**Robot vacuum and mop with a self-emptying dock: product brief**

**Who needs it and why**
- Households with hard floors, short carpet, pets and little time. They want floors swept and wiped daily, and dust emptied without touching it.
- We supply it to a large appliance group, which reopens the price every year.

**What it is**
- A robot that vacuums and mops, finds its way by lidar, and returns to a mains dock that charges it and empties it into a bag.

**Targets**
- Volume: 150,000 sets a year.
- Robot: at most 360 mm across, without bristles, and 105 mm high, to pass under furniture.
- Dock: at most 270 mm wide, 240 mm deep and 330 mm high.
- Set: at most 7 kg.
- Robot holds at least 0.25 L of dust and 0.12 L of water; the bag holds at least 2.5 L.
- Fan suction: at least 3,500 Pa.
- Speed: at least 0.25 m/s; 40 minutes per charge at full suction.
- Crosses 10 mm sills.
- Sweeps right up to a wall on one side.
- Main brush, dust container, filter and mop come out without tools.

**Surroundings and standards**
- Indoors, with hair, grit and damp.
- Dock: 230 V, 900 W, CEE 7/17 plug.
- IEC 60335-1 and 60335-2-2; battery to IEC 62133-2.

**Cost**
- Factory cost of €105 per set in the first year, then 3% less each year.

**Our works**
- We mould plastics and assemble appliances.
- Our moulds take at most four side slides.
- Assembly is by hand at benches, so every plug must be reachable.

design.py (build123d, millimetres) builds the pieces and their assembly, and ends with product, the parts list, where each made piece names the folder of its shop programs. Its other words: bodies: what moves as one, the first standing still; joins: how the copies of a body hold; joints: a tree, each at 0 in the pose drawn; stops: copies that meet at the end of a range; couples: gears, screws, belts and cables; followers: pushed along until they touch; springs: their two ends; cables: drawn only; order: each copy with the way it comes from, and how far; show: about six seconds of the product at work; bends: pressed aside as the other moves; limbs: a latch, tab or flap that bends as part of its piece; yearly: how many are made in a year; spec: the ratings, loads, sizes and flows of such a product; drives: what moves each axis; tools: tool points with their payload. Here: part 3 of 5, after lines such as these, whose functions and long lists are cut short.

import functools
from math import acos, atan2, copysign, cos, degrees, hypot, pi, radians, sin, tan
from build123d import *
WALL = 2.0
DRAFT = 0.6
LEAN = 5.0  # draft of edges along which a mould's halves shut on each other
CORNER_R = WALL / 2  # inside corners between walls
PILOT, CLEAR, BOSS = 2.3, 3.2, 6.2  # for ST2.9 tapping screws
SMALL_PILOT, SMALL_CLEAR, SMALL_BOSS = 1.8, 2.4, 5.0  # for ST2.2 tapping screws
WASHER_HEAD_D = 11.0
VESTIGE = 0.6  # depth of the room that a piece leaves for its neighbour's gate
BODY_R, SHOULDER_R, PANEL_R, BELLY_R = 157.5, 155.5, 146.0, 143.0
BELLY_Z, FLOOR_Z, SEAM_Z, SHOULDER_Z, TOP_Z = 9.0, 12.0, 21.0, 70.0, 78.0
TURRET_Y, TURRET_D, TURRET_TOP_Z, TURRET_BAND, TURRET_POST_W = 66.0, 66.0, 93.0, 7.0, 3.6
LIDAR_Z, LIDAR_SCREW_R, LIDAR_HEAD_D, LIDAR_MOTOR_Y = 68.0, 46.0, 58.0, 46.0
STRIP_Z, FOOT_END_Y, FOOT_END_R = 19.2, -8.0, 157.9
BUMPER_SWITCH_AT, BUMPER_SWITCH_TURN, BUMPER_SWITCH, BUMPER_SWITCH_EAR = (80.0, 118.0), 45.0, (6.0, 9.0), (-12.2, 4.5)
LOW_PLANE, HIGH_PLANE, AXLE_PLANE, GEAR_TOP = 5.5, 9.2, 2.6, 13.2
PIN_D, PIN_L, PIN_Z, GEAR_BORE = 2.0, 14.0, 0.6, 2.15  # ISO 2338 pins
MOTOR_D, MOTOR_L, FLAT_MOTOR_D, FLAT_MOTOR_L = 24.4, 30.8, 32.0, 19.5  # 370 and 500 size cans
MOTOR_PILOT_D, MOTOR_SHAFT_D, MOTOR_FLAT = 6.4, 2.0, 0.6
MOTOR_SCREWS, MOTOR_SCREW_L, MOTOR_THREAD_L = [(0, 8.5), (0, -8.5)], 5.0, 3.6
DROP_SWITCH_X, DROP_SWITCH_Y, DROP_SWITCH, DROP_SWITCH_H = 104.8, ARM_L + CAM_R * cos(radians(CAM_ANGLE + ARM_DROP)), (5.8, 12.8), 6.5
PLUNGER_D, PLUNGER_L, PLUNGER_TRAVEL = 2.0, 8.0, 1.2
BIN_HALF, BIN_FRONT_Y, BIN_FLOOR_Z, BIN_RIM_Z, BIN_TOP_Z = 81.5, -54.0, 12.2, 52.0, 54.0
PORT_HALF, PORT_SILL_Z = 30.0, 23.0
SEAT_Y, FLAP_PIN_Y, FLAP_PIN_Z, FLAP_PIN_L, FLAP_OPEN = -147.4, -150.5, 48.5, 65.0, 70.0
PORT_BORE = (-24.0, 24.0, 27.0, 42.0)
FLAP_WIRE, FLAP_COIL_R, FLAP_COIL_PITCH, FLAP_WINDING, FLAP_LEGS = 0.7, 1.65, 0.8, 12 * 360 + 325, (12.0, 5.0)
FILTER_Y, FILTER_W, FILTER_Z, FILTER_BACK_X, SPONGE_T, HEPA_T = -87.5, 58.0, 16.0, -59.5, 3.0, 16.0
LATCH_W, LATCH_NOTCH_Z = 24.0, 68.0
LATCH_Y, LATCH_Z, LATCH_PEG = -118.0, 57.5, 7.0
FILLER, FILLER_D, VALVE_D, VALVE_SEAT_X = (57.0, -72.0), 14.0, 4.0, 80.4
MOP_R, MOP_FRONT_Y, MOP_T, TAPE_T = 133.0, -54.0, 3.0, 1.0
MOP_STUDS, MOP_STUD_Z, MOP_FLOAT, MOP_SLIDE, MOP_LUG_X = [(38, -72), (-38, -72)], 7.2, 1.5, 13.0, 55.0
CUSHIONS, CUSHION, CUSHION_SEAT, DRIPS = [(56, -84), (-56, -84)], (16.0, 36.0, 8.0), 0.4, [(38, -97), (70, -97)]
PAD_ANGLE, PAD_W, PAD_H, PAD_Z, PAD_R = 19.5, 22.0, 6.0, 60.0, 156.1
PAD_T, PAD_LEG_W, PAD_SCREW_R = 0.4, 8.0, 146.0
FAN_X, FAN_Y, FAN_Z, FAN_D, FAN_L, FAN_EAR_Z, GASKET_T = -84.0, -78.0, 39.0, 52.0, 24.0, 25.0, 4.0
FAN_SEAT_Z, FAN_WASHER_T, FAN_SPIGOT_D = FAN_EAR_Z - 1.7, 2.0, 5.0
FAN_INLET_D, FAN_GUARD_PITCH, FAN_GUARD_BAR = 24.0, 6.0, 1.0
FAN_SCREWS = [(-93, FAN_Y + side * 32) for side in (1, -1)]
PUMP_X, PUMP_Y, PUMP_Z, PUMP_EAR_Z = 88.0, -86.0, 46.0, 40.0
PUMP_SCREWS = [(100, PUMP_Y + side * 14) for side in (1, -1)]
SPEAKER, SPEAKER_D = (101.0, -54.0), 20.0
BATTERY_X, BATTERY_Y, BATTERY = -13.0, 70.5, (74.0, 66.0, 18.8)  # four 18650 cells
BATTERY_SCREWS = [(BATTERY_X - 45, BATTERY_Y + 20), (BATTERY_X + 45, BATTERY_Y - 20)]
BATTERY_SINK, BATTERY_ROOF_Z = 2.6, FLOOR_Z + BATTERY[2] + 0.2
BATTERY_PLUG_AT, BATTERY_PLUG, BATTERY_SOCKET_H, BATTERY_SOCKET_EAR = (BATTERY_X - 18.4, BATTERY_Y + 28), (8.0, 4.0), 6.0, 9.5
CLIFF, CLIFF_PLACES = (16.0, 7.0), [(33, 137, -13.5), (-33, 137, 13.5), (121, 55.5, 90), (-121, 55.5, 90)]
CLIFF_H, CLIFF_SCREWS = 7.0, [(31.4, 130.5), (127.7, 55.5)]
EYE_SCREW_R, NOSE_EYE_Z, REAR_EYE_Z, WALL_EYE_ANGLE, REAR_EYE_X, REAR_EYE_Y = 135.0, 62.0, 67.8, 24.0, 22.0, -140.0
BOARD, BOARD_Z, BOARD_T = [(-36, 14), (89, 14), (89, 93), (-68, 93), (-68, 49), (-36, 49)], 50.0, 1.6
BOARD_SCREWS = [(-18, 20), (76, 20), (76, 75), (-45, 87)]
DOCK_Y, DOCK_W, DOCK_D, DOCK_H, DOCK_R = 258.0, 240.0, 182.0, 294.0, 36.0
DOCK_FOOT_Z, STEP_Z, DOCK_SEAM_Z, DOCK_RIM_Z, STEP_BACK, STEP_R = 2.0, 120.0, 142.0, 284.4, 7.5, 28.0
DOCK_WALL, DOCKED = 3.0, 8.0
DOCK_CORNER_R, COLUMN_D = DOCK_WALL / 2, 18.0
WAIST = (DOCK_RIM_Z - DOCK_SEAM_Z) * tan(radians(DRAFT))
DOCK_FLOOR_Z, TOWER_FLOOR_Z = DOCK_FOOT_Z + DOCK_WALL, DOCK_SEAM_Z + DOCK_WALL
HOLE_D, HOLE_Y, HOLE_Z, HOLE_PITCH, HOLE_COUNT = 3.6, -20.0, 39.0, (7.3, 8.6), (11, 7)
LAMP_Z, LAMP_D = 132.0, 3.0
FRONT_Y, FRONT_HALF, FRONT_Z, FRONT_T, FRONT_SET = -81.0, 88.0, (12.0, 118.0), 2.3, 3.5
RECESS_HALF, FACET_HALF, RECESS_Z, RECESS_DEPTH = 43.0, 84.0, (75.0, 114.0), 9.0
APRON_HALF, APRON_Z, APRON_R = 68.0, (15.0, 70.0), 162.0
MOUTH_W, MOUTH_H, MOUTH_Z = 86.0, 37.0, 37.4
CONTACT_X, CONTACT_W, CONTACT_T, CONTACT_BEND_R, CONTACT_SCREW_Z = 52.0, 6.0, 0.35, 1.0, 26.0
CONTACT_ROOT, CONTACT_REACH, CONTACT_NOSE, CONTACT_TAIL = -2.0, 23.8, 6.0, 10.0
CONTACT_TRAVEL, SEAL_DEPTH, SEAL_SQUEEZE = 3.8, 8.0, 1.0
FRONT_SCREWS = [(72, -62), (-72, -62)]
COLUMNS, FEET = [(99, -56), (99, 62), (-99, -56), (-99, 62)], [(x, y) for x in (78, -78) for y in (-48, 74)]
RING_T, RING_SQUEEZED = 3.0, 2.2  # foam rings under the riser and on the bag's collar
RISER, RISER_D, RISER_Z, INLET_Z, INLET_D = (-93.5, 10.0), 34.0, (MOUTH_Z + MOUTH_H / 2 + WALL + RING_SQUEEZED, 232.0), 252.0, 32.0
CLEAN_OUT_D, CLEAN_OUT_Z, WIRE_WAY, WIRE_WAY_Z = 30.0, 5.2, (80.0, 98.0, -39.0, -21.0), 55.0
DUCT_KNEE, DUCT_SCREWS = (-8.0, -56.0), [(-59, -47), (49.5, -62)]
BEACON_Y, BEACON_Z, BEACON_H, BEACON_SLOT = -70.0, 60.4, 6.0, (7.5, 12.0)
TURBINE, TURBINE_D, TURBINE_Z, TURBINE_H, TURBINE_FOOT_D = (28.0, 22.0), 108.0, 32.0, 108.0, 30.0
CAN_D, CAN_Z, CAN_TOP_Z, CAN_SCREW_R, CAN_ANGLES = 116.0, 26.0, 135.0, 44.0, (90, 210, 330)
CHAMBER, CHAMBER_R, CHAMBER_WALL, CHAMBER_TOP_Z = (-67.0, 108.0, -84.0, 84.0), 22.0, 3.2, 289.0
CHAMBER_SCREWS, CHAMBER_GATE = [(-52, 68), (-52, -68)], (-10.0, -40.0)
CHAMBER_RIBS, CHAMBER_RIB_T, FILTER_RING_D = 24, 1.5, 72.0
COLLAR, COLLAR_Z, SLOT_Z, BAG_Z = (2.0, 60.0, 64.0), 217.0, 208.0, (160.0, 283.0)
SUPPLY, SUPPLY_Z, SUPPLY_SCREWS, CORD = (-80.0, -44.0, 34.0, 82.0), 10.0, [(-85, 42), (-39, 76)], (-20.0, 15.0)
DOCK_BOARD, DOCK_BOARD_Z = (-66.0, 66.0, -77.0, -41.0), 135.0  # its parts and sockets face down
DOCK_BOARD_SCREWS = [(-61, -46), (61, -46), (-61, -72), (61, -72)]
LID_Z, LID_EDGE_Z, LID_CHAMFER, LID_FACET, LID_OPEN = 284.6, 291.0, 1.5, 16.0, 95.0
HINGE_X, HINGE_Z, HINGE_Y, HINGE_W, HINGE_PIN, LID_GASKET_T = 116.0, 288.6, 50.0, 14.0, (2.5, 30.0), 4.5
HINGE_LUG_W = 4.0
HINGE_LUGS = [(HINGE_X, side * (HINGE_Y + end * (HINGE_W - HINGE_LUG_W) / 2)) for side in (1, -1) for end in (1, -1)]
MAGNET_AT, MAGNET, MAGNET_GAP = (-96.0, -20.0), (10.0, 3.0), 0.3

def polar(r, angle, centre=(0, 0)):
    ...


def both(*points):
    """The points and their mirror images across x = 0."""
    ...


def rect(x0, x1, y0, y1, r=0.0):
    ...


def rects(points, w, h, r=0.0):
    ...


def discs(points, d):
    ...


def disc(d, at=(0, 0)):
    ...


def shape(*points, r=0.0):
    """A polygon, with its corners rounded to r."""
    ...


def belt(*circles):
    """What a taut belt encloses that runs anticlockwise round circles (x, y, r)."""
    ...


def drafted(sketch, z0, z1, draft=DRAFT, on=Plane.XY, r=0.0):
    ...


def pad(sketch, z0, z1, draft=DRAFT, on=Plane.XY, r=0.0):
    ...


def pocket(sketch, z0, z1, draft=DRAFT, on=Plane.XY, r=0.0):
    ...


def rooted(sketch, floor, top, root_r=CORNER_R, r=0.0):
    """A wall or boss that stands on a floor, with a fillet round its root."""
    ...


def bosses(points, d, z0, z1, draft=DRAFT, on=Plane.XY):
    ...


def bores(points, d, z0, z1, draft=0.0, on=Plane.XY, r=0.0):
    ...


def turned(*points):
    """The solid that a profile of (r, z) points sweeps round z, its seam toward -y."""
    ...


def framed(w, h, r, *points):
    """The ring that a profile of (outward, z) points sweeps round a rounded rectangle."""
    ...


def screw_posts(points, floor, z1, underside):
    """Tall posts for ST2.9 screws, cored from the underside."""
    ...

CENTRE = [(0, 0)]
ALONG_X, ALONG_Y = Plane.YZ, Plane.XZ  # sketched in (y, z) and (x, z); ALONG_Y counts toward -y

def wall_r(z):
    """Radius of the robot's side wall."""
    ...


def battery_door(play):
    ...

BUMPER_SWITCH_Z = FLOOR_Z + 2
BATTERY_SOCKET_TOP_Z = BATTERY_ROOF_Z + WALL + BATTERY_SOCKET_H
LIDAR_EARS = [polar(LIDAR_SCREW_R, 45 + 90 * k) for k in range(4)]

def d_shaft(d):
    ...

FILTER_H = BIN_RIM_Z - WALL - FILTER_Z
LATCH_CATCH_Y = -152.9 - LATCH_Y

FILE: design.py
def make_bin_latch():
    """A springy tongue; its two barbs stand behind the shell's band until a finger presses it down."""
    barb_top, end = LATCH_NOTCH_Z + 1.2 - LATCH_Z, -wall_r(LATCH_Z) + 0.4 - LATCH_Y
    with BuildPart() as latch:
        pad(rect(-9, 9, -26, LATCH_PEG + 3.5, 2) + rect(-LATCH_W / 2, LATCH_W / 2, end, -24, 2), 0, WALL, 0)
        barb = shape((LATCH_CATCH_Y - 0.1, 1), (LATCH_CATCH_Y + 7, 1), (LATCH_CATCH_Y + 5.5, barb_top - 2.2), (LATCH_CATCH_Y + 0.6, barb_top), (LATCH_CATCH_Y, barb_top))
        add(drafted(barb, -20, 20, 0, ALONG_X) & drafted(rects(both((LATCH_W / 2 - 1.2, -30)), WALL, 30), 1, 20))
        pad(rect(-8, 8, end + 0.4, end + 2), WALL - 0.5, WALL + 1.2)
        bores(CENTRE, SMALL_CLEAR, 0, WALL)
        bores([(0, LATCH_PEG)], 2.5, 0, WALL)
    return latch.part


FLAP_DROP, FLAP_FACE, FLAP_SEAL_T = FLAP_PIN_Z - PORT_SILL_Z - 0.5, 1.5, 3.0


def make_flap():
    """Measured from its pin: y up, z outward."""
    half = PORT_HALF - 0.3
    with BuildPart() as flap:
        pad(rect(-half, half, -FLAP_DROP, 0, 1), FLAP_FACE - WALL, FLAP_FACE, 0)
        bosses(CENTRE, 5, -half, half, 0, ALONG_X)
        pocket(rect(-6, 6, -3, 3), -3, 3, 0)
        bores(CENTRE, PIN_D + 0.15, -half, half, on=ALONG_X)
    return flap.part


def make_flap_seal():
    """A thin flared lip, which the flap's spring lays 0.35 mm back on its seat with 0.7 N."""
    x0, x1, z0, z1 = PORT_BORE
    t = FLAP_SEAL_T
    with BuildPart() as seal:
        add(framed(x1 - x0, z1 - z0, 4, (-3, 0), (1, 0), (t + 0.4, t - 0.6), (t - 0.2, t), (0.65, 0.85), (-3, 0.85)))
    return seal.part


FLAP_COIL_L = FLAP_COIL_PITCH * FLAP_WINDING / 360


def make_flap_spring():
    """Torsion spring round z: its long leg lies on the flap, its short one under the bin's lid."""
    last = FLAP_WINDING % 360
    with BuildPart() as spring:
        pad(disc(2 * FLAP_COIL_R + FLAP_WIRE + 0.02) - disc(2 * FLAP_COIL_R - FLAP_WIRE - 0.02), -0.3, FLAP_COIL_L + 0.3, 0)
        bosses([(FLAP_COIL_R, 0)], FLAP_WIRE, 0, FLAP_LEGS[0], 0, ALONG_Y)
        add(Rot(0, 0, last) * drafted(disc(FLAP_WIRE, (FLAP_COIL_R, FLAP_COIL_L)), 0, -FLAP_LEGS[1], 0, ALONG_Y))
    return spring.part


def make_filler_plug():
    """A bead on its shank catches under the lid."""
    r = FILLER_D / 2
    with BuildPart() as plug:
        add(turned((0, 0), (0, 1.5), (r + 3, 1.5), (r + 3, 0), (r + 0.3, 0), (r + 0.3, -2), (r + 0.7, -2.6), (r - 0.6, -4.5), (r - 2, -4.5), (r - 2.1, 0)))
    return plug.part


def make_tank_valve():
    """One lets the pump's air into the tank. Two in its floor drip only while the pump runs: they open at 2 kPa, and the water's head is 0.4 kPa."""
    r = VALVE_D / 2
    with BuildPart() as valve:
        add(turned((1, 0.6), (r + 0.9, 0.6), (r + 0.9, 0), (r + 0.15, 0), (r + 0.15, -2.5), (0.7, -6.5), (0, -6.5), (0, -6), (1, -2.5)))
    return valve.part


def make_sponge_filter():
    with BuildPart() as sponge:
        pad(rects(CENTRE, FILTER_W + 1, FILTER_H + 1, 3.5), 0, SPONGE_T, 0)
    return sponge.part


def make_hepa_filter():
    """About 185 cm2 of pleated paper, with a ribbon to pull it out by."""
    ribbon = shape((-FILTER_W / 2 + 0.5, HEPA_T), (-FILTER_W / 2 + 1.1, HEPA_T), (-FILTER_W / 2 + 1.1, HEPA_T + 0.8), (-8, HEPA_T + 0.8), (-8, HEPA_T + 1.3), (-FILTER_W / 2 + 0.5, HEPA_T + 1.3))
    with BuildPart() as cassette:
        pad(rects(CENTRE, FILTER_W + 0.1, FILTER_H + 0.1, 3), 0, HEPA_T, 0)
        pleats = [(1.3 * (k - 20), 0) for k in range(41)]
        pocket(rects(pleats[::2], 0.9, FILTER_H - 4), 0, HEPA_T - 0.6, 0)
        pocket(rects(pleats[1::2], 0.9, FILTER_H - 4), 0.6, HEPA_T, 0)
        pad(ribbon, -4, 4, 0, ALONG_Y)
    return cassette.part


def mop_plan(inset=0.0):
    return rect(-128 + inset, 128 - inset, -170, MOP_FRONT_Y - inset, 4) & disc(2 * (MOP_R - inset))


MOP_PLATE_Z, MOP_RIM_Z, MOP_TOE_Y = MOP_T + TAPE_T, BELLY_Z - MOP_FLOAT - 0.1, MOP_FRONT_Y + 7


def mop_ramp(lift=0.0):
    """All that lies under the mop plate's toe."""
    return drafted(shape((MOP_FRONT_Y - 1, MOP_PLATE_Z - 1), (MOP_TOE_Y + 2, MOP_PLATE_Z - 1), (MOP_TOE_Y + 2, MOP_RIM_Z - 0.4 + lift), (MOP_FRONT_Y - 1, MOP_PLATE_Z + lift)), -130, 130, 0, ALONG_X)


def make_mop_plate():
    """Two keyholes slide on to the bin's studs from the front, and let it float. With the bin in, its lugs are trapped between bin and chassis."""
    top, bridge_z = MOP_PLATE_Z + WALL, MOP_STUD_Z + MOP_FLOAT
    bridges = [(x, y - MOP_SLIDE / 2) for x, y in MOP_STUDS]
    with BuildPart() as plate:
        pad(mop_plan(1) + rect(-116, 116, MOP_FRONT_Y - 8, MOP_TOE_Y, 4), MOP_PLATE_Z, MOP_RIM_Z, 0)
        add(mop_ramp(), mode=Mode.SUBTRACT)
        pocket(mop_plan(2.6), MOP_RIM_Z, top, 1)
        pad(rects(bridges, 16, MOP_SLIDE + 16, 2), top - 1, BIN_FLOOR_Z - MOP_FLOAT)
        pocket(rects(bridges, 12.4, MOP_SLIDE + 12.4, 1), MOP_PLATE_Z, bridge_z)
        for x, y in MOP_STUDS:
            pocket(belt((x, y, BOSS / 2 + 0.15), (x, y - MOP_SLIDE, BOSS / 2 + 0.15)) + disc(WASHER_HEAD_D + 0.6, (x, y - MOP_SLIDE)), bridge_z, BIN_FLOOR_Z, 0)
        pad(rects(both((MOP_LUG_X, BIN_FRONT_Y + 1.3)), 10, WALL), MOP_RIM_Z - 0.5, BIN_FLOOR_Z + MOP_FLOAT + 1.3)
        pocket(rects(CUSHIONS, CUSHION[0] + 0.6, CUSHION[1] + 0.6, 2), top, top - CUSHION_SEAT)
        bores(DRIPS, VALVE_D + 1, MOP_PLATE_Z, top)
    return plate.part


def make_mop_cushion():
    """Soft open foam, squeezed 1.4 mm under the bin: the two press the cloth down with about 2 N, besides the mop's weight."""
    with BuildPart() as cushion:
        pad(rects(CENTRE, *CUSHION[:2], 2), 0, CUSHION[2], 0)
    return cushion.part


def make_mop_pad():
    with BuildPart() as cloth:
        pad(mop_plan(), 0, MOP_T, 0)
    return cloth.part


def make_hook_tape():
    with BuildPart() as tape:
        pad(rects(CENTRE, 50, 20), 0, TAPE_T, 0)
    return tape.part


def make_wick_strip():
    """Spreads the water of both drip valves over the mop's width."""
    with BuildPart() as strip:
        pad(rects([(0, DRIPS[0][1])], 156, 9), 0, TAPE_T, 0)
    return strip.part


# ---- Small pieces and bought units of the robot ---------------------------------------------

PAD_LEG_L = PAD_R - PAD_SCREW_R


def make_charging_pad():
    """Measured from its screw: the leg runs along +y, and the face hangs from its end."""
    bend = 2 * PAD_T
    with BuildPart() as contact:
        pad(rect(-PAD_LEG_W / 2, PAD_LEG_W / 2, -4, PAD_LEG_L - bend), 0, -PAD_T, 0)
        quarter = (disc(2 * bend) - disc(2 * PAD_T)) & rect(0, 2, 0, 2)
        pad(Pos(PAD_LEG_L - bend, -bend) * quarter, -PAD_LEG_W / 2, PAD_LEG_W / 2, 0, ALONG_X)
        face = rect(-PAD_W / 2, PAD_W / 2, -PAD_H, -bend - 0.4, 2) + rect(-PAD_LEG_W / 2, PAD_LEG_W / 2, -3, -bend)
        pad(face, -PAD_LEG_L, -PAD_LEG_L + PAD_T, 0, ALONG_Y)
        bores(CENTRE, SMALL_CLEAR, 0, -PAD_T)
    return contact.part

def make_battery_cover():
    with BuildPart() as cover:
        pad(battery_door(0.2), 0, WALL, 0)
        pad(rects([(BATTERY_X, BATTERY_Y + y) for y in (-20, 0, 20)], BATTERY[0] - 6, 1.2), WALL, FLOOR_Z + 0.1 - BELLY_Z, 0)
        bosses(BATTERY_SCREWS, 8.4, 1, BATTERY_SINK + WALL)
        bores(BATTERY_SCREWS, 6, 0, BATTERY_SINK)
        bores(BATTERY_SCREWS, CLEAR, 0, BATTERY_SINK + WALL)
    return cover.part


BATTERY_Z = FLOOR_Z + 0.1 + BATTERY[2] / 2


def make_battery():
    width, length, d = BATTERY
    with BuildPart() as pack:
        cell = Cylinder(d / 2, length, rotation=(90, 0, 0), mode=Mode.PRIVATE)
        with Locations(*[((width - d) * (k / 3 - 0.5), 0) for k in range(4)]):
            add(cell.fillet(1, cell.edges().filter_by(GeomType.CIRCLE)))
        pad(rects(CENTRE, width - d, d - 4), -length / 2, length / 2, 0, ALONG_Y)
        pad(rects([(BATTERY_PLUG_AT[0] - BATTERY_X, BATTERY_PLUG_AT[1] - BATTERY_Y)], *BATTERY_PLUG), 0, BATTERY_SOCKET_TOP_Z - BATTERY_Z, 0)
    return pack.part


def make_battery_socket():
    """Stands on the roof of the battery well: the pack plugs into it as it is pushed home."""
    width, depth = BATTERY_PLUG
    with BuildPart() as socket:
        pad(rects(CENTRE, width + 4, depth + 4), 0, -BATTERY_SOCKET_H, 0)
        pad(rect(0, BATTERY_SOCKET_EAR + 3, -3, 3, 2), 0, -WALL, 0)
        pocket(rects(CENTRE, width + 0.06, depth + 0.06), 0, -BATTERY_SOCKET_H, 0)
        bores([(BATTERY_SOCKET_EAR, 0)], SMALL_CLEAR, 0, -WALL)
    return socket.part


FAN_PLATE, FAN_PLATE_AT = (FILTER_W + 6, FILTER_H + 5, 6), (FILTER_Y - FAN_Y, FILTER_Z + FILTER_H / 2 - FAN_Z)


def make_fan_gasket():
    with BuildPart() as gasket:
        pad(rects(CENTRE, *FAN_PLATE) - rects(CENTRE, FILTER_W - 7, FILTER_H - 7, 2), 0, GASKET_T, 0)
    return gasket.part


def make_fan_washer():
    with BuildPart() as washer:
        pad(disc(9.4) - disc(FAN_SPIGOT_D), 0, FAN_WASHER_T, 0)
    return washer.part


NOZZLE_L = PUMP_X - BIN_HALF + 0.7


def make_air_nozzle():
    with BuildPart() as nozzle:
        add(turned((1.9, 0), (3.5, 0), (3.5, NOZZLE_L - 2.5), (4.4, NOZZLE_L), (3.2, NOZZLE_L), (1.9, NOZZLE_L - 2.5)))
    return nozzle.part


def make_main_board():
    with BuildPart() as board:
        pad(shape(*BOARD, r=3), 0, BOARD_T, 0)
        bores(BOARD_SCREWS, CLEAR, 0, BOARD_T)
    return board.part


def can_motor(d, length):
    pad(disc(d), 0, -length, 0)
    bosses(CENTRE, MOTOR_PILOT_D, 0, 1.7, 0)
    bosses(CENTRE, MOTOR_PILOT_D, -length, -length - 1.5, 0)
    bores(CENTRE, d - 9, -4, -length + 3)
    bores(CENTRE, MOTOR_SHAFT_D + 0.06, -length - 2, 2)
    bores(MOTOR_SCREWS, 2.5, 0, -MOTOR_THREAD_L)


def armature(d, length):
    pad(disc(MOTOR_SHAFT_D), -length - 1.5, 3, 0)
    pad(d_shaft(MOTOR_SHAFT_D), 3, HIGH_PLANE - 0.5, 0)
    pad(d_shaft(MOTOR_SHAFT_D), HIGH_PLANE - 0.5, HIGH_PLANE - 0.2, 45)
    pad(disc(d - 10), -4.2, -length + 3.2, 0)


def make_wheel_motor():
    with BuildPart() as motor:
        can_motor(MOTOR_D, MOTOR_L)
        # Hall encoder board and its plug
        pad(disc(MOTOR_D - 2) - disc(MOTOR_PILOT_D - 1), -MOTOR_L, -MOTOR_L - 1.2, 0)
        pad(rect(6.5, 10, -4, 4), -MOTOR_L - 1, -MOTOR_L - 5, 0)
    return motor.part


def make_wheel_rotor():
    with BuildPart() as rotor:
        armature(MOTOR_D, MOTOR_L)
        pad(disc(MOTOR_SHAFT_D), -MOTOR_L, -MOTOR_L - 4, 0)
        pad(disc(11), -MOTOR_L - 2.2, -MOTOR_L - 4.6, 0)  # encoder magnet
    return rotor.part


def make_brush_motor():
    with BuildPart() as motor:
        can_motor(MOTOR_D, MOTOR_L)
    return motor.part


def make_brush_rotor():
    with BuildPart() as rotor:
        armature(MOTOR_D, MOTOR_L)
    return rotor.part


def make_side_motor():
    with BuildPart() as motor:
        can_motor(FLAT_MOTOR_D, FLAT_MOTOR_L)
    return motor.part


def make_side_rotor():
    with BuildPart() as rotor:
        armature(FLAT_MOTOR_D, FLAT_MOTOR_L)
    return rotor.part


@functools.cache
def make_bush(bore, d, length):
    with BuildPart() as bush:
        pad(disc(d) - disc(bore), 0, length, 0)
        chamfer(bush.edges().filter_by(GeomType.CIRCLE), 0.3)
    return bush.part


def impeller(d, z0, z1, blades):
    """A back plate at z0 with straight vanes up to z1."""
    pad(disc(d), z0, z0 + (1.2 if z1 > z0 else -1.2), 0)
    with BuildSketch() as vanes:
        with PolarLocations(0.36 * d, blades):
            Rectangle(0.25 * d, 0.8, rotation=35)
    pad(vanes.sketch, z0, z1, 0)


def make_blower():
    """Measured from its inlet: x along the robot, y up; the housing lies toward -z."""
    ear_x, ear_z = FAN_SCREWS[0][1] - FAN_Y, FAN_SCREWS[0][0] - FAN_X
    with BuildPart() as housing:
        pad(disc(FAN_D), 0, -FAN_L, 0)
        pad(rects([FAN_PLATE_AT], *FAN_PLATE), 0, -1.6, 0)
        pad(rects([(0, 16)], 20, 14, 2), -FAN_L + 1, -FAN_L - 14, 0)
        pad(rects([(0, ear_z)], 2 * ear_x + 10, 10, 3), FAN_Z - FAN_EAR_Z, FAN_Z - FAN_EAR_Z - WALL, 0, ALONG_Y)
        bores(CENTRE, FAN_D - 3, -1.6, -FAN_L + 1.6)
        # three bars across the inlet keep a finger off the wheel while the bin is out
        pocket(disc(FAN_INLET_D) - rects([(k * FAN_GUARD_PITCH, 0) for k in (-1, 0, 1)], FAN_GUARD_BAR, FAN_D), 0, -2, 0)
        pocket(rects([(0, 16)], 17, 11, 1), -FAN_L + 2, -FAN_L - 14, 0)
        bosses(CENTRE, 18, -FAN_L + 1, -13, 0)  # motor
        bores(CENTRE, 3.06, -13, -FAN_L + 2)
        bores(both((ear_x, ear_z)), FAN_SPIGOT_D + 0.4, 0, 20, on=ALONG_Y)
    return housing.part


def make_blower_wheel():
    """At 33,000 rpm its rim runs at 80 m/s; 55% of the ideal rise at that speed is 4200 Pa."""
    with BuildPart() as wheel:
        impeller(46, -12.7, -2.6, 9)
        bosses(CENTRE, 3, -9, -FAN_L + 2.2, 0)
    return wheel.part


def make_lidar_base():
    with BuildPart() as base:
        pad(belt((0, 0, 30.5), (0, LIDAR_MOTOR_Y, 12)), -0.5, -9, 0)
        for x, y in LIDAR_EARS:
            pad(belt((x / 2, y / 2, 7), (x, y, 4)), 0, -WALL, 0)
        bosses([(0, LIDAR_MOTOR_Y)], MOTOR_D - 0.8, -9, -21, 0)
        bores(LIDAR_EARS, SMALL_CLEAR, 0, -WALL)
        bores(CENTRE, 30.1, 0, -7)  # seat of the thin ball bearing
    return base.part


def make_lidar_head():
    beam_z = TURRET_TOP_Z - TURRET_BAND - 3.5 - LIDAR_Z
    with BuildPart() as head:
        pad(disc(LIDAR_HEAD_D), 0.4, 21, 0)
        bosses(CENTRE, 30, 0.4, -6.9, 0)
        bores([(-11, beam_z), (11, beam_z)], 6, -22, -30, on=ALONG_Y)  # laser and lens
    return head.part


def make_air_pump():
    ear = PUMP_SCREWS[0][1] - PUMP_Y
    with BuildPart() as pump:
        bosses(CENTRE, 18, 0, 26, 0, ALONG_X)
        bosses(CENTRE, 4, 0, -4, 0, ALONG_X)
        bores(CENTRE, 2, -4, 4, on=ALONG_X)
        pad(rects([(PUMP_SCREWS[0][0] - PUMP_X, 0)], 8, 2 * ear + 7, 3), PUMP_EAR_Z - PUMP_Z, PUMP_EAR_Z - PUMP_Z + WALL, 0)
        bores([(PUMP_SCREWS[0][0] - PUMP_X, side * ear) for side in (1, -1)], CLEAR, -10, 0)
    return pump.part


def make_speaker():
    with BuildPart() as speaker:
        add(turned((0, 1.2), (8.5, 0.6), (8.5, 0), (SPEAKER_D / 2, 0), (SPEAKER_D / 2, 3), (6, 3.4), (6, 5.5), (0, 5.5)))
    return speaker.part


def make_cliff_sensor():
    with BuildPart() as sensor:
        pad(rects(CENTRE, *CLIFF), 0, CLIFF_H, 0)
        bosses(both((3.4, 0)), 4, 0, -1.5, 0)
    return sensor.part


def make_bumper_switch():
    """Its slot lies level and opens toward +y."""
    (width, depth), (ear_y, ear_z), flag_z = BUMPER_SWITCH, BUMPER_SWITCH_EAR, STRIP_Z + WALL / 2 - FLOOR_Z
    with BuildPart() as switch:
        pad(rects(CENTRE, width, depth), BUMPER_SWITCH_Z - FLOOR_Z, flag_z + 4.2, 0)
        pad(rect(-2.8, 2.8, ear_y - 3, -2, 1), ear_z, ear_z + WALL, 0)
        bores([(0, ear_y)], SMALL_CLEAR, ear_z, ear_z + WALL)
        pocket(rect(-width, width, depth / 2 - 5.5, depth), flag_z - 1.7, flag_z + 1.7, 0)
    return switch.part


def make_drop_switch():
    with BuildPart() as switch:
        pad(rects(CENTRE, *DROP_SWITCH), 0, DROP_SWITCH_H, 0)
        bores(CENTRE, PLUNGER_D + 0.06, 0, DROP_SWITCH_H - 1)
    return switch.part


def make_plunger():
    with BuildPart() as plunger:
        pad(disc(PLUNGER_D), 0, PLUNGER_L, 0)
    return plunger.part


def make_infrared_eye():
    """Measured from its screw; it looks along +y."""
    with BuildPart() as eye:
        pad(rect(-4, 4, -3.5, 5, 1), 0, -WALL, 0)
        pad(rect(-5, 5, 4, 9, 1), 0, -12.5, 0)
        bosses([(0, PAD_Z - REAR_EYE_Z)], 4, -9, -10.5, 0, ALONG_Y)
        bores(CENTRE, SMALL_CLEAR, 0, -WALL)
    return eye.part


def screw(d, length, head_d, head_h, point):
    add(turned((0, -length), (d / 2 - point, -length), (d / 2, -length + 2 * point), (d / 2, 0), (head_d / 2, 0), (head_d / 2, 0.55 * head_h), (0.33 * head_d, head_h), (0, head_h)))
    recess(d, head_h)


def recess(d, top):
    pocket(rects(CENTRE, d, 0.22 * d) + rects(CENTRE, 0.22 * d, d), top, 0.45 * top, 0)


@functools.cache
def make_tapping_screw(d, length):
    with BuildPart() as tapping:
        screw(d, length, round(1.9 * d, 1), 0.83 * d, 0.4 * d)
    return tapping.part


def make_motor_screw():
    with BuildPart() as machine:
        screw(2.5, MOTOR_SCREW_L, 5, 2.1, 0.15)
    return machine.part


def make_washer_head_screw():
    with BuildPart() as washer_head:
        add(turned((0, -8), (0.3, -8), (1.45, -5.7), (1.45, 0), (WASHER_HEAD_D / 2, 0), (WASHER_HEAD_D / 2, 0.8), (2.8, 0.8), (2, 2.4), (0, 2.4)))
        recess(2.9, 2.4)
    return washer_head.part


@functools.cache
def make_pin(d, length):
    with BuildPart() as pin:
        pad(disc(d), 0, length, 0)
        chamfer(pin.edges().filter_by(GeomType.CIRCLE), d / 10)
    return pin.part


# ---- Dock -----------------------------------------------------------------------------------

CAN_SCREWS = [polar(CAN_SCREW_R, angle) for angle in CAN_ANGLES]
CAN_POSTS = [(TURBINE[0] + x, TURBINE[1] + y) for x, y in CAN_SCREWS]
FRONT_FOOT_Z = FRONT_Z[0] + 1
CHAMBER_FLOOR_Z = TOWER_FLOOR_Z + WALL
ROBOT_AXIS = DOCK_Y + FRONT_Y - DOCKED  # from the dock's front to the centre of the docked robot


def dock_plan(inset=0.0, left=None):
    return rect(-DOCK_W / 2 + (left or inset), DOCK_W / 2 - inset, -DOCK_D / 2 + inset, DOCK_D / 2 - inset, DOCK_R - inset)


def stepped_plan(inset):
    x, y, front = DOCK_W / 2 - DOCK_R, DOCK_D / 2 - DOCK_R, (DOCK_W / 2 - WAIST - STEP_R, -DOCK_D / 2 + WAIST + STEP_BACK + STEP_R)
    return belt((*front, STEP_R - inset), (x, y, DOCK_R - WAIST - inset), (-x, y, DOCK_R - WAIST - inset), (-front[0], front[1], STEP_R - inset))


def dock_vents():
    (columns, rows), (across, up) = HOLE_COUNT, HOLE_PITCH
    return discs([(HOLE_Y + across * i, HOLE_Z + up * (k + i % 2 / 2)) for i in range(columns) for k in range(rows - i % 2)], HOLE_D)


def dock_front_holes():
    return rect(-FRONT_HALF, FRONT_HALF, *FRONT_Z, 1.5) + disc(LAMP_D, (0, LAMP_Z))


def make_dock_base():
    root = DOCK_FLOOR_Z - 0.5
    with BuildPart() as base:
        pad(dock_plan(WAIST), DOCK_SEAM_Z, STEP_Z)
        pad(stepped_plan(0), DOCK_SEAM_Z, DOCK_FOOT_Z)
        pocket(dock_plan(WAIST + DOCK_WALL), DOCK_SEAM_Z, STEP_Z + DOCK_WALL, r=DOCK_CORNER_R)
        pocket(stepped_plan(DOCK_WALL), DOCK_SEAM_Z, DOCK_FLOOR_Z, r=DOCK_CORNER_R)
        pocket(dock_front_holes(), 70, 100, 0, ALONG_Y)
        pocket(dock_vents(), -125, 125, 0, ALONG_X)
        bores([CORD], 10, -80, -100, on=ALONG_Y)
        # columns for the screws of the tower
        add(rooted(discs(COLUMNS, COLUMN_D), DOCK_FLOOR_Z, DOCK_SEAM_Z))
        bores(COLUMNS, COLUMN_D - 2 * WALL, DOCK_FOOT_Z, DOCK_SEAM_Z - DOCK_WALL, DRAFT, r=CORNER_R)
        bores(COLUMNS, CLEAR, DOCK_SEAM_Z - 3, DOCK_SEAM_Z)
        screw_posts(CAN_POSTS, DOCK_FLOOR_Z, CAN_Z, DOCK_FOOT_Z)
        screw_posts(DUCT_SCREWS, DOCK_FLOOR_Z, MOUTH_Z - WALL, DOCK_FOOT_Z)
        for points, top in ((FRONT_SCREWS, FRONT_FOOT_Z), (SUPPLY_SCREWS, SUPPLY_Z)):
            bosses(points, BOSS + 0.6, root, top)
            bores(points, PILOT, DOCK_FOOT_Z, top)
        bores(FEET, 10.6, DOCK_FOOT_Z, 3)
        bores([RISER], CLEAN_OUT_D + 6, DOCK_FOOT_Z, DOCK_FLOOR_Z)
        # the sheathed mains leads rise in a channel of their own, on the side away from the low-voltage leads
        x0, x1, y0, y1 = WIRE_WAY
        pad(rect(x0, x1, y0, y1) - rect(x0 + 2.6, x1 - 2.6, y0 + 2.6, y1 + 1), root, WIRE_WAY_Z)
    return base.part


def make_dock_tower():
    with BuildPart() as tower:
        pad(dock_plan(), DOCK_RIM_Z, DOCK_SEAM_Z)
        chamfer(tower.edges().group_by(Axis.Z)[0], 0.6)
        pocket(dock_plan(DOCK_WALL), DOCK_RIM_Z, TOWER_FLOOR_Z, r=DOCK_CORNER_R)
        pad(dock_plan(WAIST + DOCK_WALL + 0.2) - dock_plan(WAIST + DOCK_WALL + 1.8), DOCK_SEAM_Z, DOCK_SEAM_Z - 3, 0)
        pocket(rect(-130, -110, -2, 24), DOCK_RIM_Z + 1, DOCK_RIM_Z - 3, 5)  # finger notch under the lid
        bores([TURBINE], CAN_D + 0.4, DOCK_SEAM_Z, TOWER_FLOOR_Z)
        bores([RISER], RISER_D + 0.6, DOCK_SEAM_Z, TOWER_FLOOR_Z)
        bores([(RISER[0] + 12, RISER[1] - 32)], 8, DOCK_SEAM_Z, TOWER_FLOOR_Z)
        bores(COLUMNS[:2] + CHAMBER_SCREWS, CLEAR, DOCK_SEAM_Z, TOWER_FLOOR_Z)
        bores([CHAMBER_GATE], 10, TOWER_FLOOR_Z, TOWER_FLOOR_Z - VESTIGE, LEAN)
        bosses(COLUMNS[2:], BOSS + 0.4, TOWER_FLOOR_Z - 0.5, TOWER_FLOOR_Z + 10)
        bores(COLUMNS[2:], PILOT, DOCK_SEAM_Z, TOWER_FLOOR_Z + 10)
        bosses(DOCK_BOARD_SCREWS, BOSS + 0.2, DOCK_SEAM_Z + 0.5, DOCK_BOARD_Z)
        bores(DOCK_BOARD_SCREWS, PILOT + 0.1, DOCK_BOARD_Z, DOCK_SEAM_Z + 1.7, DRAFT)
        # two ribs stand behind the top edge of the dock's front
        pad(rects(both((78, FRONT_Y + FRONT_SET + WALL + 7.1)), 2.6, 14), DOCK_SEAM_Z + 0.5, FRONT_Z[1] - 0.8)
    return tower.part


def robot_hug(r, lean=0.0):
    """A cylinder or cone round the docked robot's axis, as the dock's front sees it."""
    return drafted(disc(2 * r, (0, ROBOT_AXIS)), 0, -100, lean, ALONG_Y)


def mouth_plan(grow=0.0):
    return rects(CENTRE, MOUTH_W + 2 * grow, MOUTH_H + 2 * grow, max(2.5 + grow, 0.5))


def apron_plan(inset):
    return rect(-APRON_HALF + inset, APRON_HALF - inset, APRON_Z[0] + inset, APRON_Z[1] - inset, 4 - inset)


def make_dock_front():
    """Measured from its face: y up, z toward the robot. The recess is the mark by which the lidar finds the dock."""
    (low, high), (sill, head), t = FRONT_Z, RECESS_Z, FRONT_T
    facets = lambda back: drafted(shape((sill - 3, -0.4 - back), (head + 3, -RECESS_DEPTH + 0.4 - back), (head + 3, 1), (sill - 3, 1)), -100, 100, 0, ALONG_X)
    roots = both((CONTACT_X, CONTACT_SCREW_Z))
    with BuildPart() as front:
        pad(rect(-FRONT_HALF - 1.5, FRONT_HALF + 1.5, low - 2, high + 1.5, 2), -FRONT_SET - WALL, -FRONT_SET, 0)
        pad(rect(-FRONT_HALF + 0.2, FRONT_HALF - 0.2, low + 0.2, high - 0.2, 1.5), -FRONT_SET, 0)
        pocket(rect(-FRONT_HALF + 1.9, FRONT_HALF - 1.9, low + 1.9, high - 1.9, 1), -FRONT_SET - WALL, -t)
        # recess with two sloping facets
        add(drafted(rect(-FACET_HALF - 2.6, FACET_HALF + 2.6, sill - t, head + 2.6), -1, -RECESS_DEPTH - t) & facets(t))
        pad(rect(-RECESS_HALF - t, RECESS_HALF + t, sill - t - 0.2, head + 2.8), -1, -RECESS_DEPTH - t)
        add(drafted(rect(-FACET_HALF, FACET_HALF, sill, head), 0, -RECESS_DEPTH) & facets(0), mode=Mode.SUBTRACT)
        pocket(rect(-RECESS_HALF, RECESS_HALF, sill - 0.2, head + 0.2), 0, -RECESS_DEPTH, r=CORNER_R)
        # apron that hugs the robot, with the mouth and the windows of contacts and beacon
        add(rooted(apron_plan(0), 0, 24) - robot_hug(APRON_R))
        room = drafted(apron_plan(t), -3, 24) - robot_hug(APRON_R + t)
        add(room.fillet(CORNER_R, room.faces().sort_by(Axis.Z)[-1].edges()), mode=Mode.SUBTRACT)
        add(drafted(discs(roots, SMALL_BOSS + 0.4), 16, CONTACT_ROOT) - robot_hug(APRON_R + 1))
        bores(roots, SMALL_PILOT + 0.15, CONTACT_ROOT, 11, DRAFT)
        pocket(Pos(0, MOUTH_Z) * mouth_plan(), 0, 24, 0)
        pocket(rects(both((CONTACT_X, PAD_Z)), CONTACT_W + 1, CONTACT_NOSE + 3, 0.5), 0, 24, 0)
        pocket(rects(both((BEACON_SLOT[0], BEACON_Z + BEACON_H / 2)), BEACON_SLOT[1], BEACON_H, 1), 0, 24, 0)
        # slotted feet
        for x, y in FRONT_SCREWS:
            foot = shape((x - 6, -2), (x - 5.8, FRONT_Y - y - 5), (x - 1.7, FRONT_Y - y - 5), (x - 1.55, FRONT_Y - y + 1.6), (x + 1.55, FRONT_Y - y + 1.6), (x + 1.7, FRONT_Y - y - 5), (x + 5.8, FRONT_Y - y - 5), (x + 6, -2))
            add(drafted(foot, -low, -low - 5, 0, ALONG_Y) & drafted(rects([(x, FRONT_FOOT_Z + 1)], 20, 2.2), -2, -26))
    return front.part


MOUTH_LIP, SPOUT_GAP = 3.9, 2.2
SEAL_END_GAP, LIP_Z, LIP_H, LIP_R, LIP_FLARE = 1.5, 36.6, 26.6, 4.0, 3.0  # the lip lands on the bin's sill and on the edge of its lid


def docked_wall(gap):
    """The docked robot's leaning wall and this much round it, as the mouth sees it."""
    return Pos(0, -MOUTH_Z) * robot_hug(wall_r(0) + gap, degrees(atan2(BODY_R - SHOULDER_R, SHOULDER_Z - SEAM_Z)))


def lip_plan(grow=0.0):
    return rects([(0, LIP_Z - MOUTH_Z)], MOUTH_W + 2 * (grow - MOUTH_LIP), LIP_H + 2 * grow, LIP_R + grow)


def lip_ring(*points):
    """The ring that a profile of (outward, gap to the docked robot's wall) points sweeps round the lip's opening."""
    rims = [(drafted(lip_plan(out), -SEAL_DEPTH, 20, 0) - docked_wall(gap)).faces().sort_by(Axis.Z)[-1].outer_wire() for out, gap in points]
    return Solid(Shell([face for pair in zip(rims, rims[1:] + rims[:1]) for face in Shell.make_loft(pair, ruled=True).faces()]))


def make_mouth_seal():
    """A sleeve over the spout, with a thin flared lip on its end, which the robot lays back and the suction draws on to the bin.

    The robot's flap swings into it with 9 mm to spare on either side.
    """
    root = SEAL_END_GAP + 0.3
    with BuildPart() as seal:
        pad(mouth_plan(0.35), -SEAL_DEPTH, 20, 0)
        add([drafted(mouth_plan(-1.6), -SEAL_DEPTH, 20, 0) - docked_wall(SPOUT_GAP), docked_wall(SEAL_END_GAP)], mode=Mode.SUBTRACT)
        add(lip_ring((-0.6, root), (LIP_FLARE, -SEAL_SQUEEZE), (LIP_FLARE + 0.4, 0.45 - SEAL_SQUEEZE), (0.4, root)))
        pocket(lip_plan(), -SEAL_DEPTH, 20, 0)
    return seal.part


def make_mouth_spout():
    """Holds the seal open against the suction."""
    with BuildPart() as spout:
        pad(mouth_plan(-1.3) - mouth_plan(-MOUTH_LIP), -SEAL_DEPTH, 20)
        add(docked_wall(SPOUT_GAP), mode=Mode.SUBTRACT)
    return spout.part


CONTACT_RISE, CONTACT_HEEL = PAD_Z - CONTACT_NOSE / 2 - CONTACT_SCREW_Z, 4.0


def make_dock_contact():
    """A leaf spring, measured from its screw: y up, z toward the robot, which pushes it back 3 mm against 1.3 N. The top of its window keeps its nose on the pad."""
    t, nose = CONTACT_T, CONTACT_REACH - CONTACT_ROOT
    low, high = CONTACT_RISE, CONTACT_RISE + CONTACT_NOSE
    with BuildPart() as contact:
        with BuildSketch(ALONG_X):
            with BuildLine():
                FilletPolyline((-CONTACT_HEEL, -t / 2), (low + t / 2, -t / 2), (low + t / 2, nose - t / 2), (high - t / 2, nose - t / 2), (high - t / 2, nose - CONTACT_TAIL), radius=CONTACT_BEND_R + t / 2)
            trace(line_width=t)
        extrude(amount=CONTACT_W / 2, both=True)
        bores(CENTRE, SMALL_CLEAR, 0, -t)
    return contact.part


DUCT_MOUTH_Y = FRONT_Y + 3
SEAL_STOPS = both((MOUTH_W / 2 - 1.4, FRONT_Y + SEAL_DEPTH + 1))


def duct_half(inset):
    """Plan of the low duct, from the mouth to the foot of the riser."""
    half, corner, shoulder_y = MOUTH_W / 2 + WALL, 6, -62
    mouth = rect(inset - half, half - inset, DUCT_MOUTH_Y - (6 if inset else 0), shoulder_y)
    funnel = belt((corner - half, shoulder_y, corner - inset), (half - corner, shoulder_y, corner - inset), (*DUCT_KNEE, 19 - inset))
    return mouth + funnel + belt((*DUCT_KNEE, 19 - inset), (*RISER, 20 - inset))


def make_duct_bottom():
    with BuildPart() as duct:
        pad(duct_half(0), 0, -MOUTH_H / 2 - WALL)
        pad(discs(DUCT_SCREWS, 13), 0, -WALL, 0)
        pocket(duct_half(WALL), 0, -MOUTH_H / 2, r=CORNER_R)
        pocket(duct_half(0.95), 0, -1.6, 0)
        pad(rects(SEAL_STOPS, 5, 2), -MOUTH_H / 2 - 0.5, -WALL)
        bores(DUCT_SCREWS, CLEAR, 0, -WALL)
        # clean-out under the riser, where long things lodge
        bosses([RISER], CLEAN_OUT_D + 2 * WALL, -MOUTH_H / 2 - 1, CLEAN_OUT_Z - MOUTH_Z)
        bores([RISER], CLEAN_OUT_D, CLEAN_OUT_Z - MOUTH_Z, -MOUTH_H / 2, DRAFT)
    return duct.part


def make_duct_plug():
    """Pulled out from under the dock by its web; the suction draws it on to its seat."""
    r, top = CLEAN_OUT_D / 2, MOUTH_Z - MOUTH_H / 2 - CLEAN_OUT_Z
    with BuildPart() as plug:
        add(turned((0, -WALL), (r + 2.5, -WALL), (r + 2.5, 0), (r + 0.3, 0), (r + 0.15, top - 1.5), (r - 0.8, top), (0, top)))
        pocket(disc(CLEAN_OUT_D - 5) - rects(CENTRE, 2.6, CLEAN_OUT_D), -WALL, top - 2.5, 1)
    return plug.part


def make_beacon():
    """Measured from its screw; it shines along -y. The bar between the apron's slots parts its two coded beams, which overlap on the dock's centre line."""
    with BuildPart() as beacon:
        pad(rect(-4, 4, -5, 3.5, 1), 0, WALL, 0)
        pad(rect(-7, 7, -10, -3.5, 1), 0, BEACON_H, 0)
        bosses(both((3.2, BEACON_H / 2)), 4, 10, 11.5, 0, ALONG_Y)
        bores(CENTRE, SMALL_CLEAR, 0, WALL)
    return beacon.part


def make_duct_top():
    top = MOUTH_H / 2 + WALL
    with BuildPart() as duct:
        pad(duct_half(0), 0, top)
        pad(discs(DUCT_SCREWS, 13), 0, WALL, 0)
        # two wings stop the contacts before they take a set
        stop_y = FRONT_Y - CONTACT_ROOT + CONTACT_T + CONTACT_TRAVEL
        pad(rect(-CONTACT_X - CONTACT_W / 2, CONTACT_X + CONTACT_W / 2, stop_y - 0.2, stop_y + 2.8), 0, top - 0.4)
        pocket(duct_half(WALL), 0, MOUTH_H / 2, r=CORNER_R)
        pad((duct_half(1) - duct_half(WALL)) & duct_half(0), 0, -1.5, 0)  # tongue of the weld
        pad(rects(SEAL_STOPS, 5, 2), MOUTH_H / 2 + 0.5, 0.4)
        bosses([RISER], RISER_D + 4.6, top - 1, top + 8)
        bores([RISER], RISER_D + 0.6, top + 8, top, DRAFT)
        bores([RISER], RISER_D - 4, top - 3, top)
        bores(DUCT_SCREWS, CLEAR, 0, WALL)
        bosses([(0, BEACON_Y)], SMALL_BOSS, top - 1, BEACON_Z - MOUTH_Z)
        bores([(0, BEACON_Y)], SMALL_PILOT, top - 3, BEACON_Z - MOUTH_Z)
    return duct.part


def make_riser():
    with BuildPart() as riser:
        pad(disc(RISER_D) - disc(RISER_D - 4), 0, RISER_Z[1] - RISER_Z[0], 0)
    return riser.part


def make_duct_ring():
    with BuildPart() as ring:
        pad(disc(RISER_D + 0.4) - disc(INLET_D - 4), 0, RING_T, 0)
    return ring.part


COLLAR_X = CHAMBER[0] - COLLAR[0]
SLOT_X = COLLAR_X - RING_SQUEEZED
BAG_SWITCH_X = (SLOT_X + CHAMBER[0]) / 2
MAGNET_Z = DOCK_H - WALL - MAGNET[1]


def make_elbow():
    """Measured from where the riser's axis meets the inlet's."""
    seat, top = RISER_Z[1] - INLET_Z, INLET_D / 2 + 3
    with BuildPart() as elbow:
        bosses(CENTRE, RISER_D + 4.6, 0, seat - 8)
        bosses(CENTRE, RISER_D + 4.6, 0, top)
        fillet(elbow.edges().sort_by(Axis.Z)[-1], 2.5)
        bosses(CENTRE, INLET_D, 0, SLOT_X - RISER[0], 0, ALONG_X)
        bores(CENTRE, RISER_D + 0.2, seat - 8, seat, DRAFT)
        bores(CENTRE, RISER_D - 2, seat, top - WALL, DRAFT)
        bores(CENTRE, INLET_D - 4, SLOT_X - RISER[0], 0, DRAFT, ALONG_X)
    return elbow.part


def make_motor_can():
    floor = CAN_Z + WALL
    with BuildPart() as can:
        bosses(CENTRE, CAN_D + 5.4, CAN_TOP_Z, CAN_Z)
        bores(CENTRE, CAN_D, CAN_TOP_Z, floor, DRAFT)
        bosses(CENTRE, TURBINE_FOOT_D + 12, floor - 0.5, floor + 12)
        bores(CENTRE, TURBINE_FOOT_D + 8, floor + 12, floor, DRAFT)
        bores([polar(44, angle + turn) for angle in CAN_ANGLES for turn in (30, 60, 90)], 17, CAN_Z, floor)  # exhaust
        bores(CAN_SCREWS, CLEAR, CAN_Z, floor)
        bores([(-4, 0)], 7, CAN_Z, floor)  # motor lead
    return can.part


def make_lower_motor_cup():
    depth = TURBINE_Z - CAN_Z - WALL
    with BuildPart() as cup:
        bosses(CENTRE, TURBINE_FOOT_D + 8.1, 0, depth + 9, 0)
        bores(CENTRE, TURBINE_FOOT_D - 0.8, depth, depth + 9)
        bores(CENTRE, 14, 0, depth)
    return cup.part


def make_upper_motor_cup():
    """Measured from the motor's inlet face; its bead seals under the bag chamber."""
    top, r = TOWER_FLOOR_Z - TURBINE_Z - TURBINE_H, CAN_D / 2 + 0.1
    with BuildPart() as cup:
        add(turned((40, 0), (TURBINE_D / 2 - 1.1, 0), (TURBINE_D / 2 - 1.1, -14), (r - 0.8, -14), (r, -12), (r, 3), (48, 3), (46, top + 0.8), (42, top + 0.8), (40, 3)))
    return cup.part


def make_exhaust_filter():
    with BuildPart() as foam:
        pad(disc(CAN_D - 1.6) - disc(TURBINE_FOOT_D + 13), 0, 10, 0)
    return foam.part


def make_motor_filter():
    with BuildPart() as foam:
        pad(disc(72.6), 0, 8, 0)
    return foam.part


def make_dock_motor():
    """Through-flow vacuum motor, standing on its lower bearing."""
    fan_z = TURBINE_H - 36
    with BuildPart() as motor:
        add(turned((4.05, 0), (TURBINE_FOOT_D / 2, 0), (TURBINE_FOOT_D / 2, 10), (38, 14), (38, fan_z), (TURBINE_D / 2, fan_z), (TURBINE_D / 2, TURBINE_H), (18, TURBINE_H),
                   (18, TURBINE_H - 1.2), (TURBINE_D / 2 - 1.2, TURBINE_H - 1.2), (TURBINE_D / 2 - 1.2, fan_z + 8), (4.05, fan_z + 8), (4.05, fan_z), (20, fan_z), (20, 16), (4.05, 16)))
        bores([polar(29, 90 * k + 45) for k in range(4)], 13, 5, fan_z + 8)  # cooling air ways
    return motor.part


def make_dock_rotor():
    fan_z = TURBINE_H - 36
    with BuildPart() as rotor:
        impeller(96, fan_z + 18, TURBINE_H - 3, 9)
        bosses(CENTRE, 8, 1, fan_z + 24, 0)
        bosses(CENTRE, 38, 16.3, fan_z - 0.3, 0)
    return rotor.part


def chamber_plan(inset):
    x0, x1, y0, y1 = CHAMBER
    return rect(x0 + inset, x1 - inset, y0 + inset, y1 - inset, CHAMBER_R - inset)

def make_bag_chamber():
    x0, x1, y0, y1 = CHAMBER
    half, y, top = COLLAR[1] / 2, RISER[1], CHAMBER_TOP_Z
    fixings = COLUMNS[:2] + CHAMBER_SCREWS
    with BuildPart() as chamber:
        slot_back = rect(SLOT_X - 2.9, x0 + 4, y - half - 3, y + half + 3, 2)
        pad(chamber_plan(0), DOCK_RIM_Z, TOWER_FLOOR_Z)
        pad(slot_back, DOCK_RIM_Z, SLOT_Z - WALL)
        fillet([edge for edge in chamber.edges(Select.NEW) if edge.center().Z < DOCK_RIM_Z - 1], CORNER_R)
        pad(chamber_plan(0) + slot_back, DOCK_RIM_Z, top)
        pad(dock_plan(DOCK_WALL + 0.2), DOCK_RIM_Z - 2.4, DOCK_RIM_Z, 0)
        fillet(chamber.edges(Select.NEW).group_by(Axis.Z)[0], CORNER_R)
        pocket(chamber_plan(CHAMBER_WALL), top, CHAMBER_FLOOR_Z, r=DOCK_CORNER_R)
        # slot for the bag's collar, with the inlet behind it
        pocket(rect(SLOT_X - 0.9, x0 + 0.8, y - half - 0.9, y + half + 0.9), top, SLOT_Z)
        pad(rects([(BAG_SWITCH_X, y + side * 6.9) for side in (1, -1)], x0 - SLOT_X + 1, 1.6), SLOT_Z - 0.5, SLOT_Z + 3, 0)
        pad(rects([(x0 + 0.6, y + side * (half - 3)) for side in (1, -1)], 1.2, 1.5), SLOT_Z - 0.5, INLET_Z + 4, 0)  # these press the collar on to the inlet
        pocket(rect(x0 - 1, x0 + 6, y - 23, y + 23), top, INLET_Z - 22)
        bores([(y, INLET_Z)], INLET_D + 0.1, SLOT_X - 4, SLOT_X + 0.5, on=ALONG_X)
        bores([(SLOT_X + 1.2, y)], 2.2, SLOT_Z + 0.5, SLOT_Z - WALL - 0.5)
        # the ring holds the filter over the grille; ribs from it to the walls carry the bag, and keep the floor down on the motor's seal under suction
        rib = rect(FILTER_RING_D / 2 + 0.6, x1 - x0, -CHAMBER_RIB_T / 2, CHAMBER_RIB_T / 2).face()
        ribs = Sketch([Pos(*TURBINE) * Rot(0, 0, 360 * (k + 0.5) / CHAMBER_RIBS) * rib for k in range(CHAMBER_RIBS)])
        pad(ribs & chamber_plan(CHAMBER_WALL - 0.6), CHAMBER_FLOOR_Z - 0.5, BAG_Z[0])
        bosses([TURBINE], FILTER_RING_D + 3.6, CHAMBER_FLOOR_Z - 0.5, CHAMBER_FLOOR_Z + 8)
        bores([TURBINE], FILTER_RING_D, CHAMBER_FLOOR_Z + 8, CHAMBER_FLOOR_Z, DRAFT)
        pocket(rects([(TURBINE[0] + 8 * k, TURBINE[1]) for k in range(-3, 4)], 5, 70) & disc(62, TURBINE), TOWER_FLOOR_Z, CHAMBER_FLOOR_Z, 0)
        bosses(fixings, BOSS + 0.4, CHAMBER_FLOOR_Z - 0.5, CHAMBER_FLOOR_Z + 10)
        bores(fixings, PILOT + 0.1, TOWER_FLOOR_Z, CHAMBER_FLOOR_Z + 8.4, DRAFT)
        # seat of the lower magnet, and four hinge lugs that are gusseted to the wall
        bosses([MAGNET_AT], MAGNET[0] + 2.6, DOCK_RIM_Z - 0.5, MAGNET_Z - MAGNET_GAP)
        bores([MAGNET_AT], MAGNET[0] + 0.15, MAGNET_Z - MAGNET_GAP - MAGNET[1], MAGNET_Z)
        web_z = DOCK_H - WALL - LID_GASKET_T - 0.2
        lug = disc(6, (HINGE_X, HINGE_Z)) + shape((x1 - 1, DOCK_RIM_Z - 36), (HINGE_X + 0.7, DOCK_RIM_Z - 2.4), (HINGE_X + 0.7, HINGE_Z), (HINGE_X - 2.9, HINGE_Z + 0.5), (x1 + 2.5, web_z), (x1 - 1, web_z))
        plates = rects(HINGE_LUGS, 30, HINGE_LUG_W)
        add(drafted(lug - disc(HINGE_PIN[0] + 0.15, (HINGE_X, HINGE_Z)), -y1, y1, 0, ALONG_Y) & (drafted(plates, DOCK_RIM_Z, DOCK_H) + drafted(plates, DOCK_RIM_Z, DOCK_RIM_Z - 40)))
    return chamber.part


def make_bag_collar():
    t, w, h = COLLAR
    with BuildPart() as collar:
        pad(rect(-w / 2, w / 2, COLLAR_Z - INLET_Z, COLLAR_Z + h - INLET_Z, 3) - disc(INLET_D - 4), 0, t, 0)
    return collar.part


def make_dust_bag():
    x0, x1, y0, y1 = CHAMBER
    fleece = 0.6
    with BuildPart() as bag:
        for inset, mode in ((0, Mode.ADD), (fleece, Mode.SUBTRACT)):
            with BuildPart(mode=mode) as form:
                pad(chamber_plan(4.8 + inset), BAG_Z[0] + inset, BAG_Z[1] - inset, 0)
                fillet(form.edges().group_by(Axis.Z)[0] + form.edges().group_by(Axis.Z)[-1], 10 - inset)
        bosses([(RISER[1], INLET_Z)], INLET_D + 5, x0, x0 + 4.8 + fleece, 0, ALONG_X)
        bores([(RISER[1], INLET_Z)], INLET_D - 2, x0, x0 + 7, on=ALONG_X)
    return bag.part


KNUCKLE_D, HINGE_PIN_Y = 2 * (HINGE_Z - LID_Z) - 0.1, HINGE_Y - HINGE_W / 2 - 4.5


def lid_sections(depth):
    """Rim, edge and top of the lid, this deep under its skin."""
    plans = {LID_Z: dock_plan(depth), LID_EDGE_Z - 0.9 * depth: dock_plan(depth + 0.1), DOCK_H - depth: dock_plan(LID_CHAMFER + 0.7 * depth, LID_FACET + 0.35 * depth)}
    return [Plane.XY.offset(z) * plan for z, plan in plans.items()]


def make_dock_lid():
    axis, (x0, x1, y0, y1) = (HINGE_X, HINGE_Z), CHAMBER
    middle, steps = (x0 + x1) / 2, [16 * (k - 4) for k in range(9)]
    with BuildPart() as lid:
        loft(lid_sections(0), ruled=True)
        room = loft(lid_sections(WALL), ruled=True, mode=Mode.PRIVATE)
        add(room.fillet(CORNER_R, [edge for edge in room.edges() if edge.bounding_box().size.Z < 0.1 and edge.center().Z > LID_Z + 1]), mode=Mode.SUBTRACT)
        # ribs carry the 560 N that 20 kPa of suction put on it, and their ends prop the chamber's rim
        grid = rects([(middle + x, 0) for x in steps], 1.5, y1 - y0) + rects([(middle, y) for y in steps], x1 - x0, 1.5)
        add(drafted(grid, DOCK_H - WALL + 0.3, LID_Z + 0.1) & drafted(chamber_plan(CHAMBER_WALL + 0.45), DOCK_H, LID_Z))
        pad(disc(MAGNET[0] + 2.6, MAGNET_AT) - disc(MAGNET[0] + 0.15, MAGNET_AT), DOCK_H - WALL + 0.3, MAGNET_Z, 0)
        pad(rects([(HINGE_X - 0.7, side * (HINGE_Y + end * (HINGE_W / 2 + 2.3))) for side in (1, -1) for end in (1, -1)], 6, 4), DOCK_H - WALL + 0.3, LID_Z + 0.6)
        pocket(rects([(HINGE_X + 2, side * HINGE_Y) for side in (1, -1)], 8, HINGE_W + 0.7), LID_Z, DOCK_H - WALL - 0.1)
        # the open lid stands on this heel, 3.6 mm behind its pins
        pad(rect(DOCK_W / 2 - 1.8, DOCK_W / 2 - 0.1, HINGE_W - HINGE_Y, HINGE_Y - HINGE_W), LID_EDGE_Z, HINGE_Z + 4)
        pocket(rect(HINGE_X, HINGE_X + 6, LID_Z - 1, HINGE_Z) - disc(KNUCKLE_D, axis), -100, 100, 0, ALONG_Y)
        for side in (1, -1):
            bores([axis], HINGE_PIN[0] - 0.04, side * (HINGE_PIN_Y - 0.5), side * 100, on=ALONG_Y)
    return lid.part


def make_lid_gasket():
    x0, x1, y0, y1 = CHAMBER
    with BuildPart() as gasket:
        pad(rect(x0 - 8, x1 + 1.5, y0 - 1.5, y1 + 1.5, CHAMBER_R + 1.5) - chamber_plan(CHAMBER_WALL + 0.3), 0, LID_GASKET_T, 0)
    return gasket.part


def make_dock_board():
    with BuildPart() as board:
        pad(rect(*DOCK_BOARD, 2), 0, BOARD_T, 0)
        bores(DOCK_BOARD_SCREWS, CLEAR, 0, BOARD_T)
    return board.part


def make_power_supply():
    with BuildPart() as supply:
        pad(rect(*SUPPLY, 2), 0, 24, 0)
        pad(rects(SUPPLY_SCREWS, 12, 8, 2), 0, WALL, 0)
        bores(SUPPLY_SCREWS, CLEAR, 0, WALL)
    return supply.part


def make_bag_switch():
    with BuildPart() as switch:
        pad(rects(CENTRE, 4, 12), 0, 7, 0)
        bores(CENTRE, PLUNGER_D + 0.06, 7, COLLAR_Z - SLOT_Z - PLUNGER_L - 0.3)
    return switch.part


def make_magnet():
    with BuildPart() as magnet:
        pad(disc(MAGNET[0]), 0, MAGNET[1], 0)
        chamfer(magnet.edges().filter_by(GeomType.CIRCLE), 0.15)
    return magnet.part


def make_lamp():
    with BuildPart() as lamp:
        pad(disc(LAMP_D - 0.1), 0, DOCK_WALL + 0.4, 0)
        fillet(lamp.edges().sort_by(Axis.Z)[-1], 0.4)
        pad(disc(LAMP_D + 0.8), 0, -1, 0)
    return lamp.part


def make_cord_grip():
    with BuildPart() as grip:
        add(turned((2.7, -7), (4.6, -7), (5.35, -DOCK_WALL - 0.7), (5.35, -DOCK_WALL - 0.15), (4.95, -DOCK_WALL - 0.15), (4.95, 0), (7, 0), (7, 2), (4.6, 3), (4, 14), (2.7, 14)))
    return grip.part


def make_mains_plug():
    with BuildPart() as plug:
        add(turned((0, 0), (5, 0), (7, 14), (15, 22), (18.5, 24), (18.5, 42), (0, 42)))
        bosses(both((9.5, 0)), 4.8, 42, 61, 0)  # CEE 7/17 pins
    return plug.part


def make_foot():
    with BuildPart() as foot:
        pad(disc(10), 0, -3, 15)
    return foot.part


# ---- Places ---------------------------------------------------------------------------------

FLIP = Rot(180, 0, 0)
SIDES = {"right": 1, "left": -1}
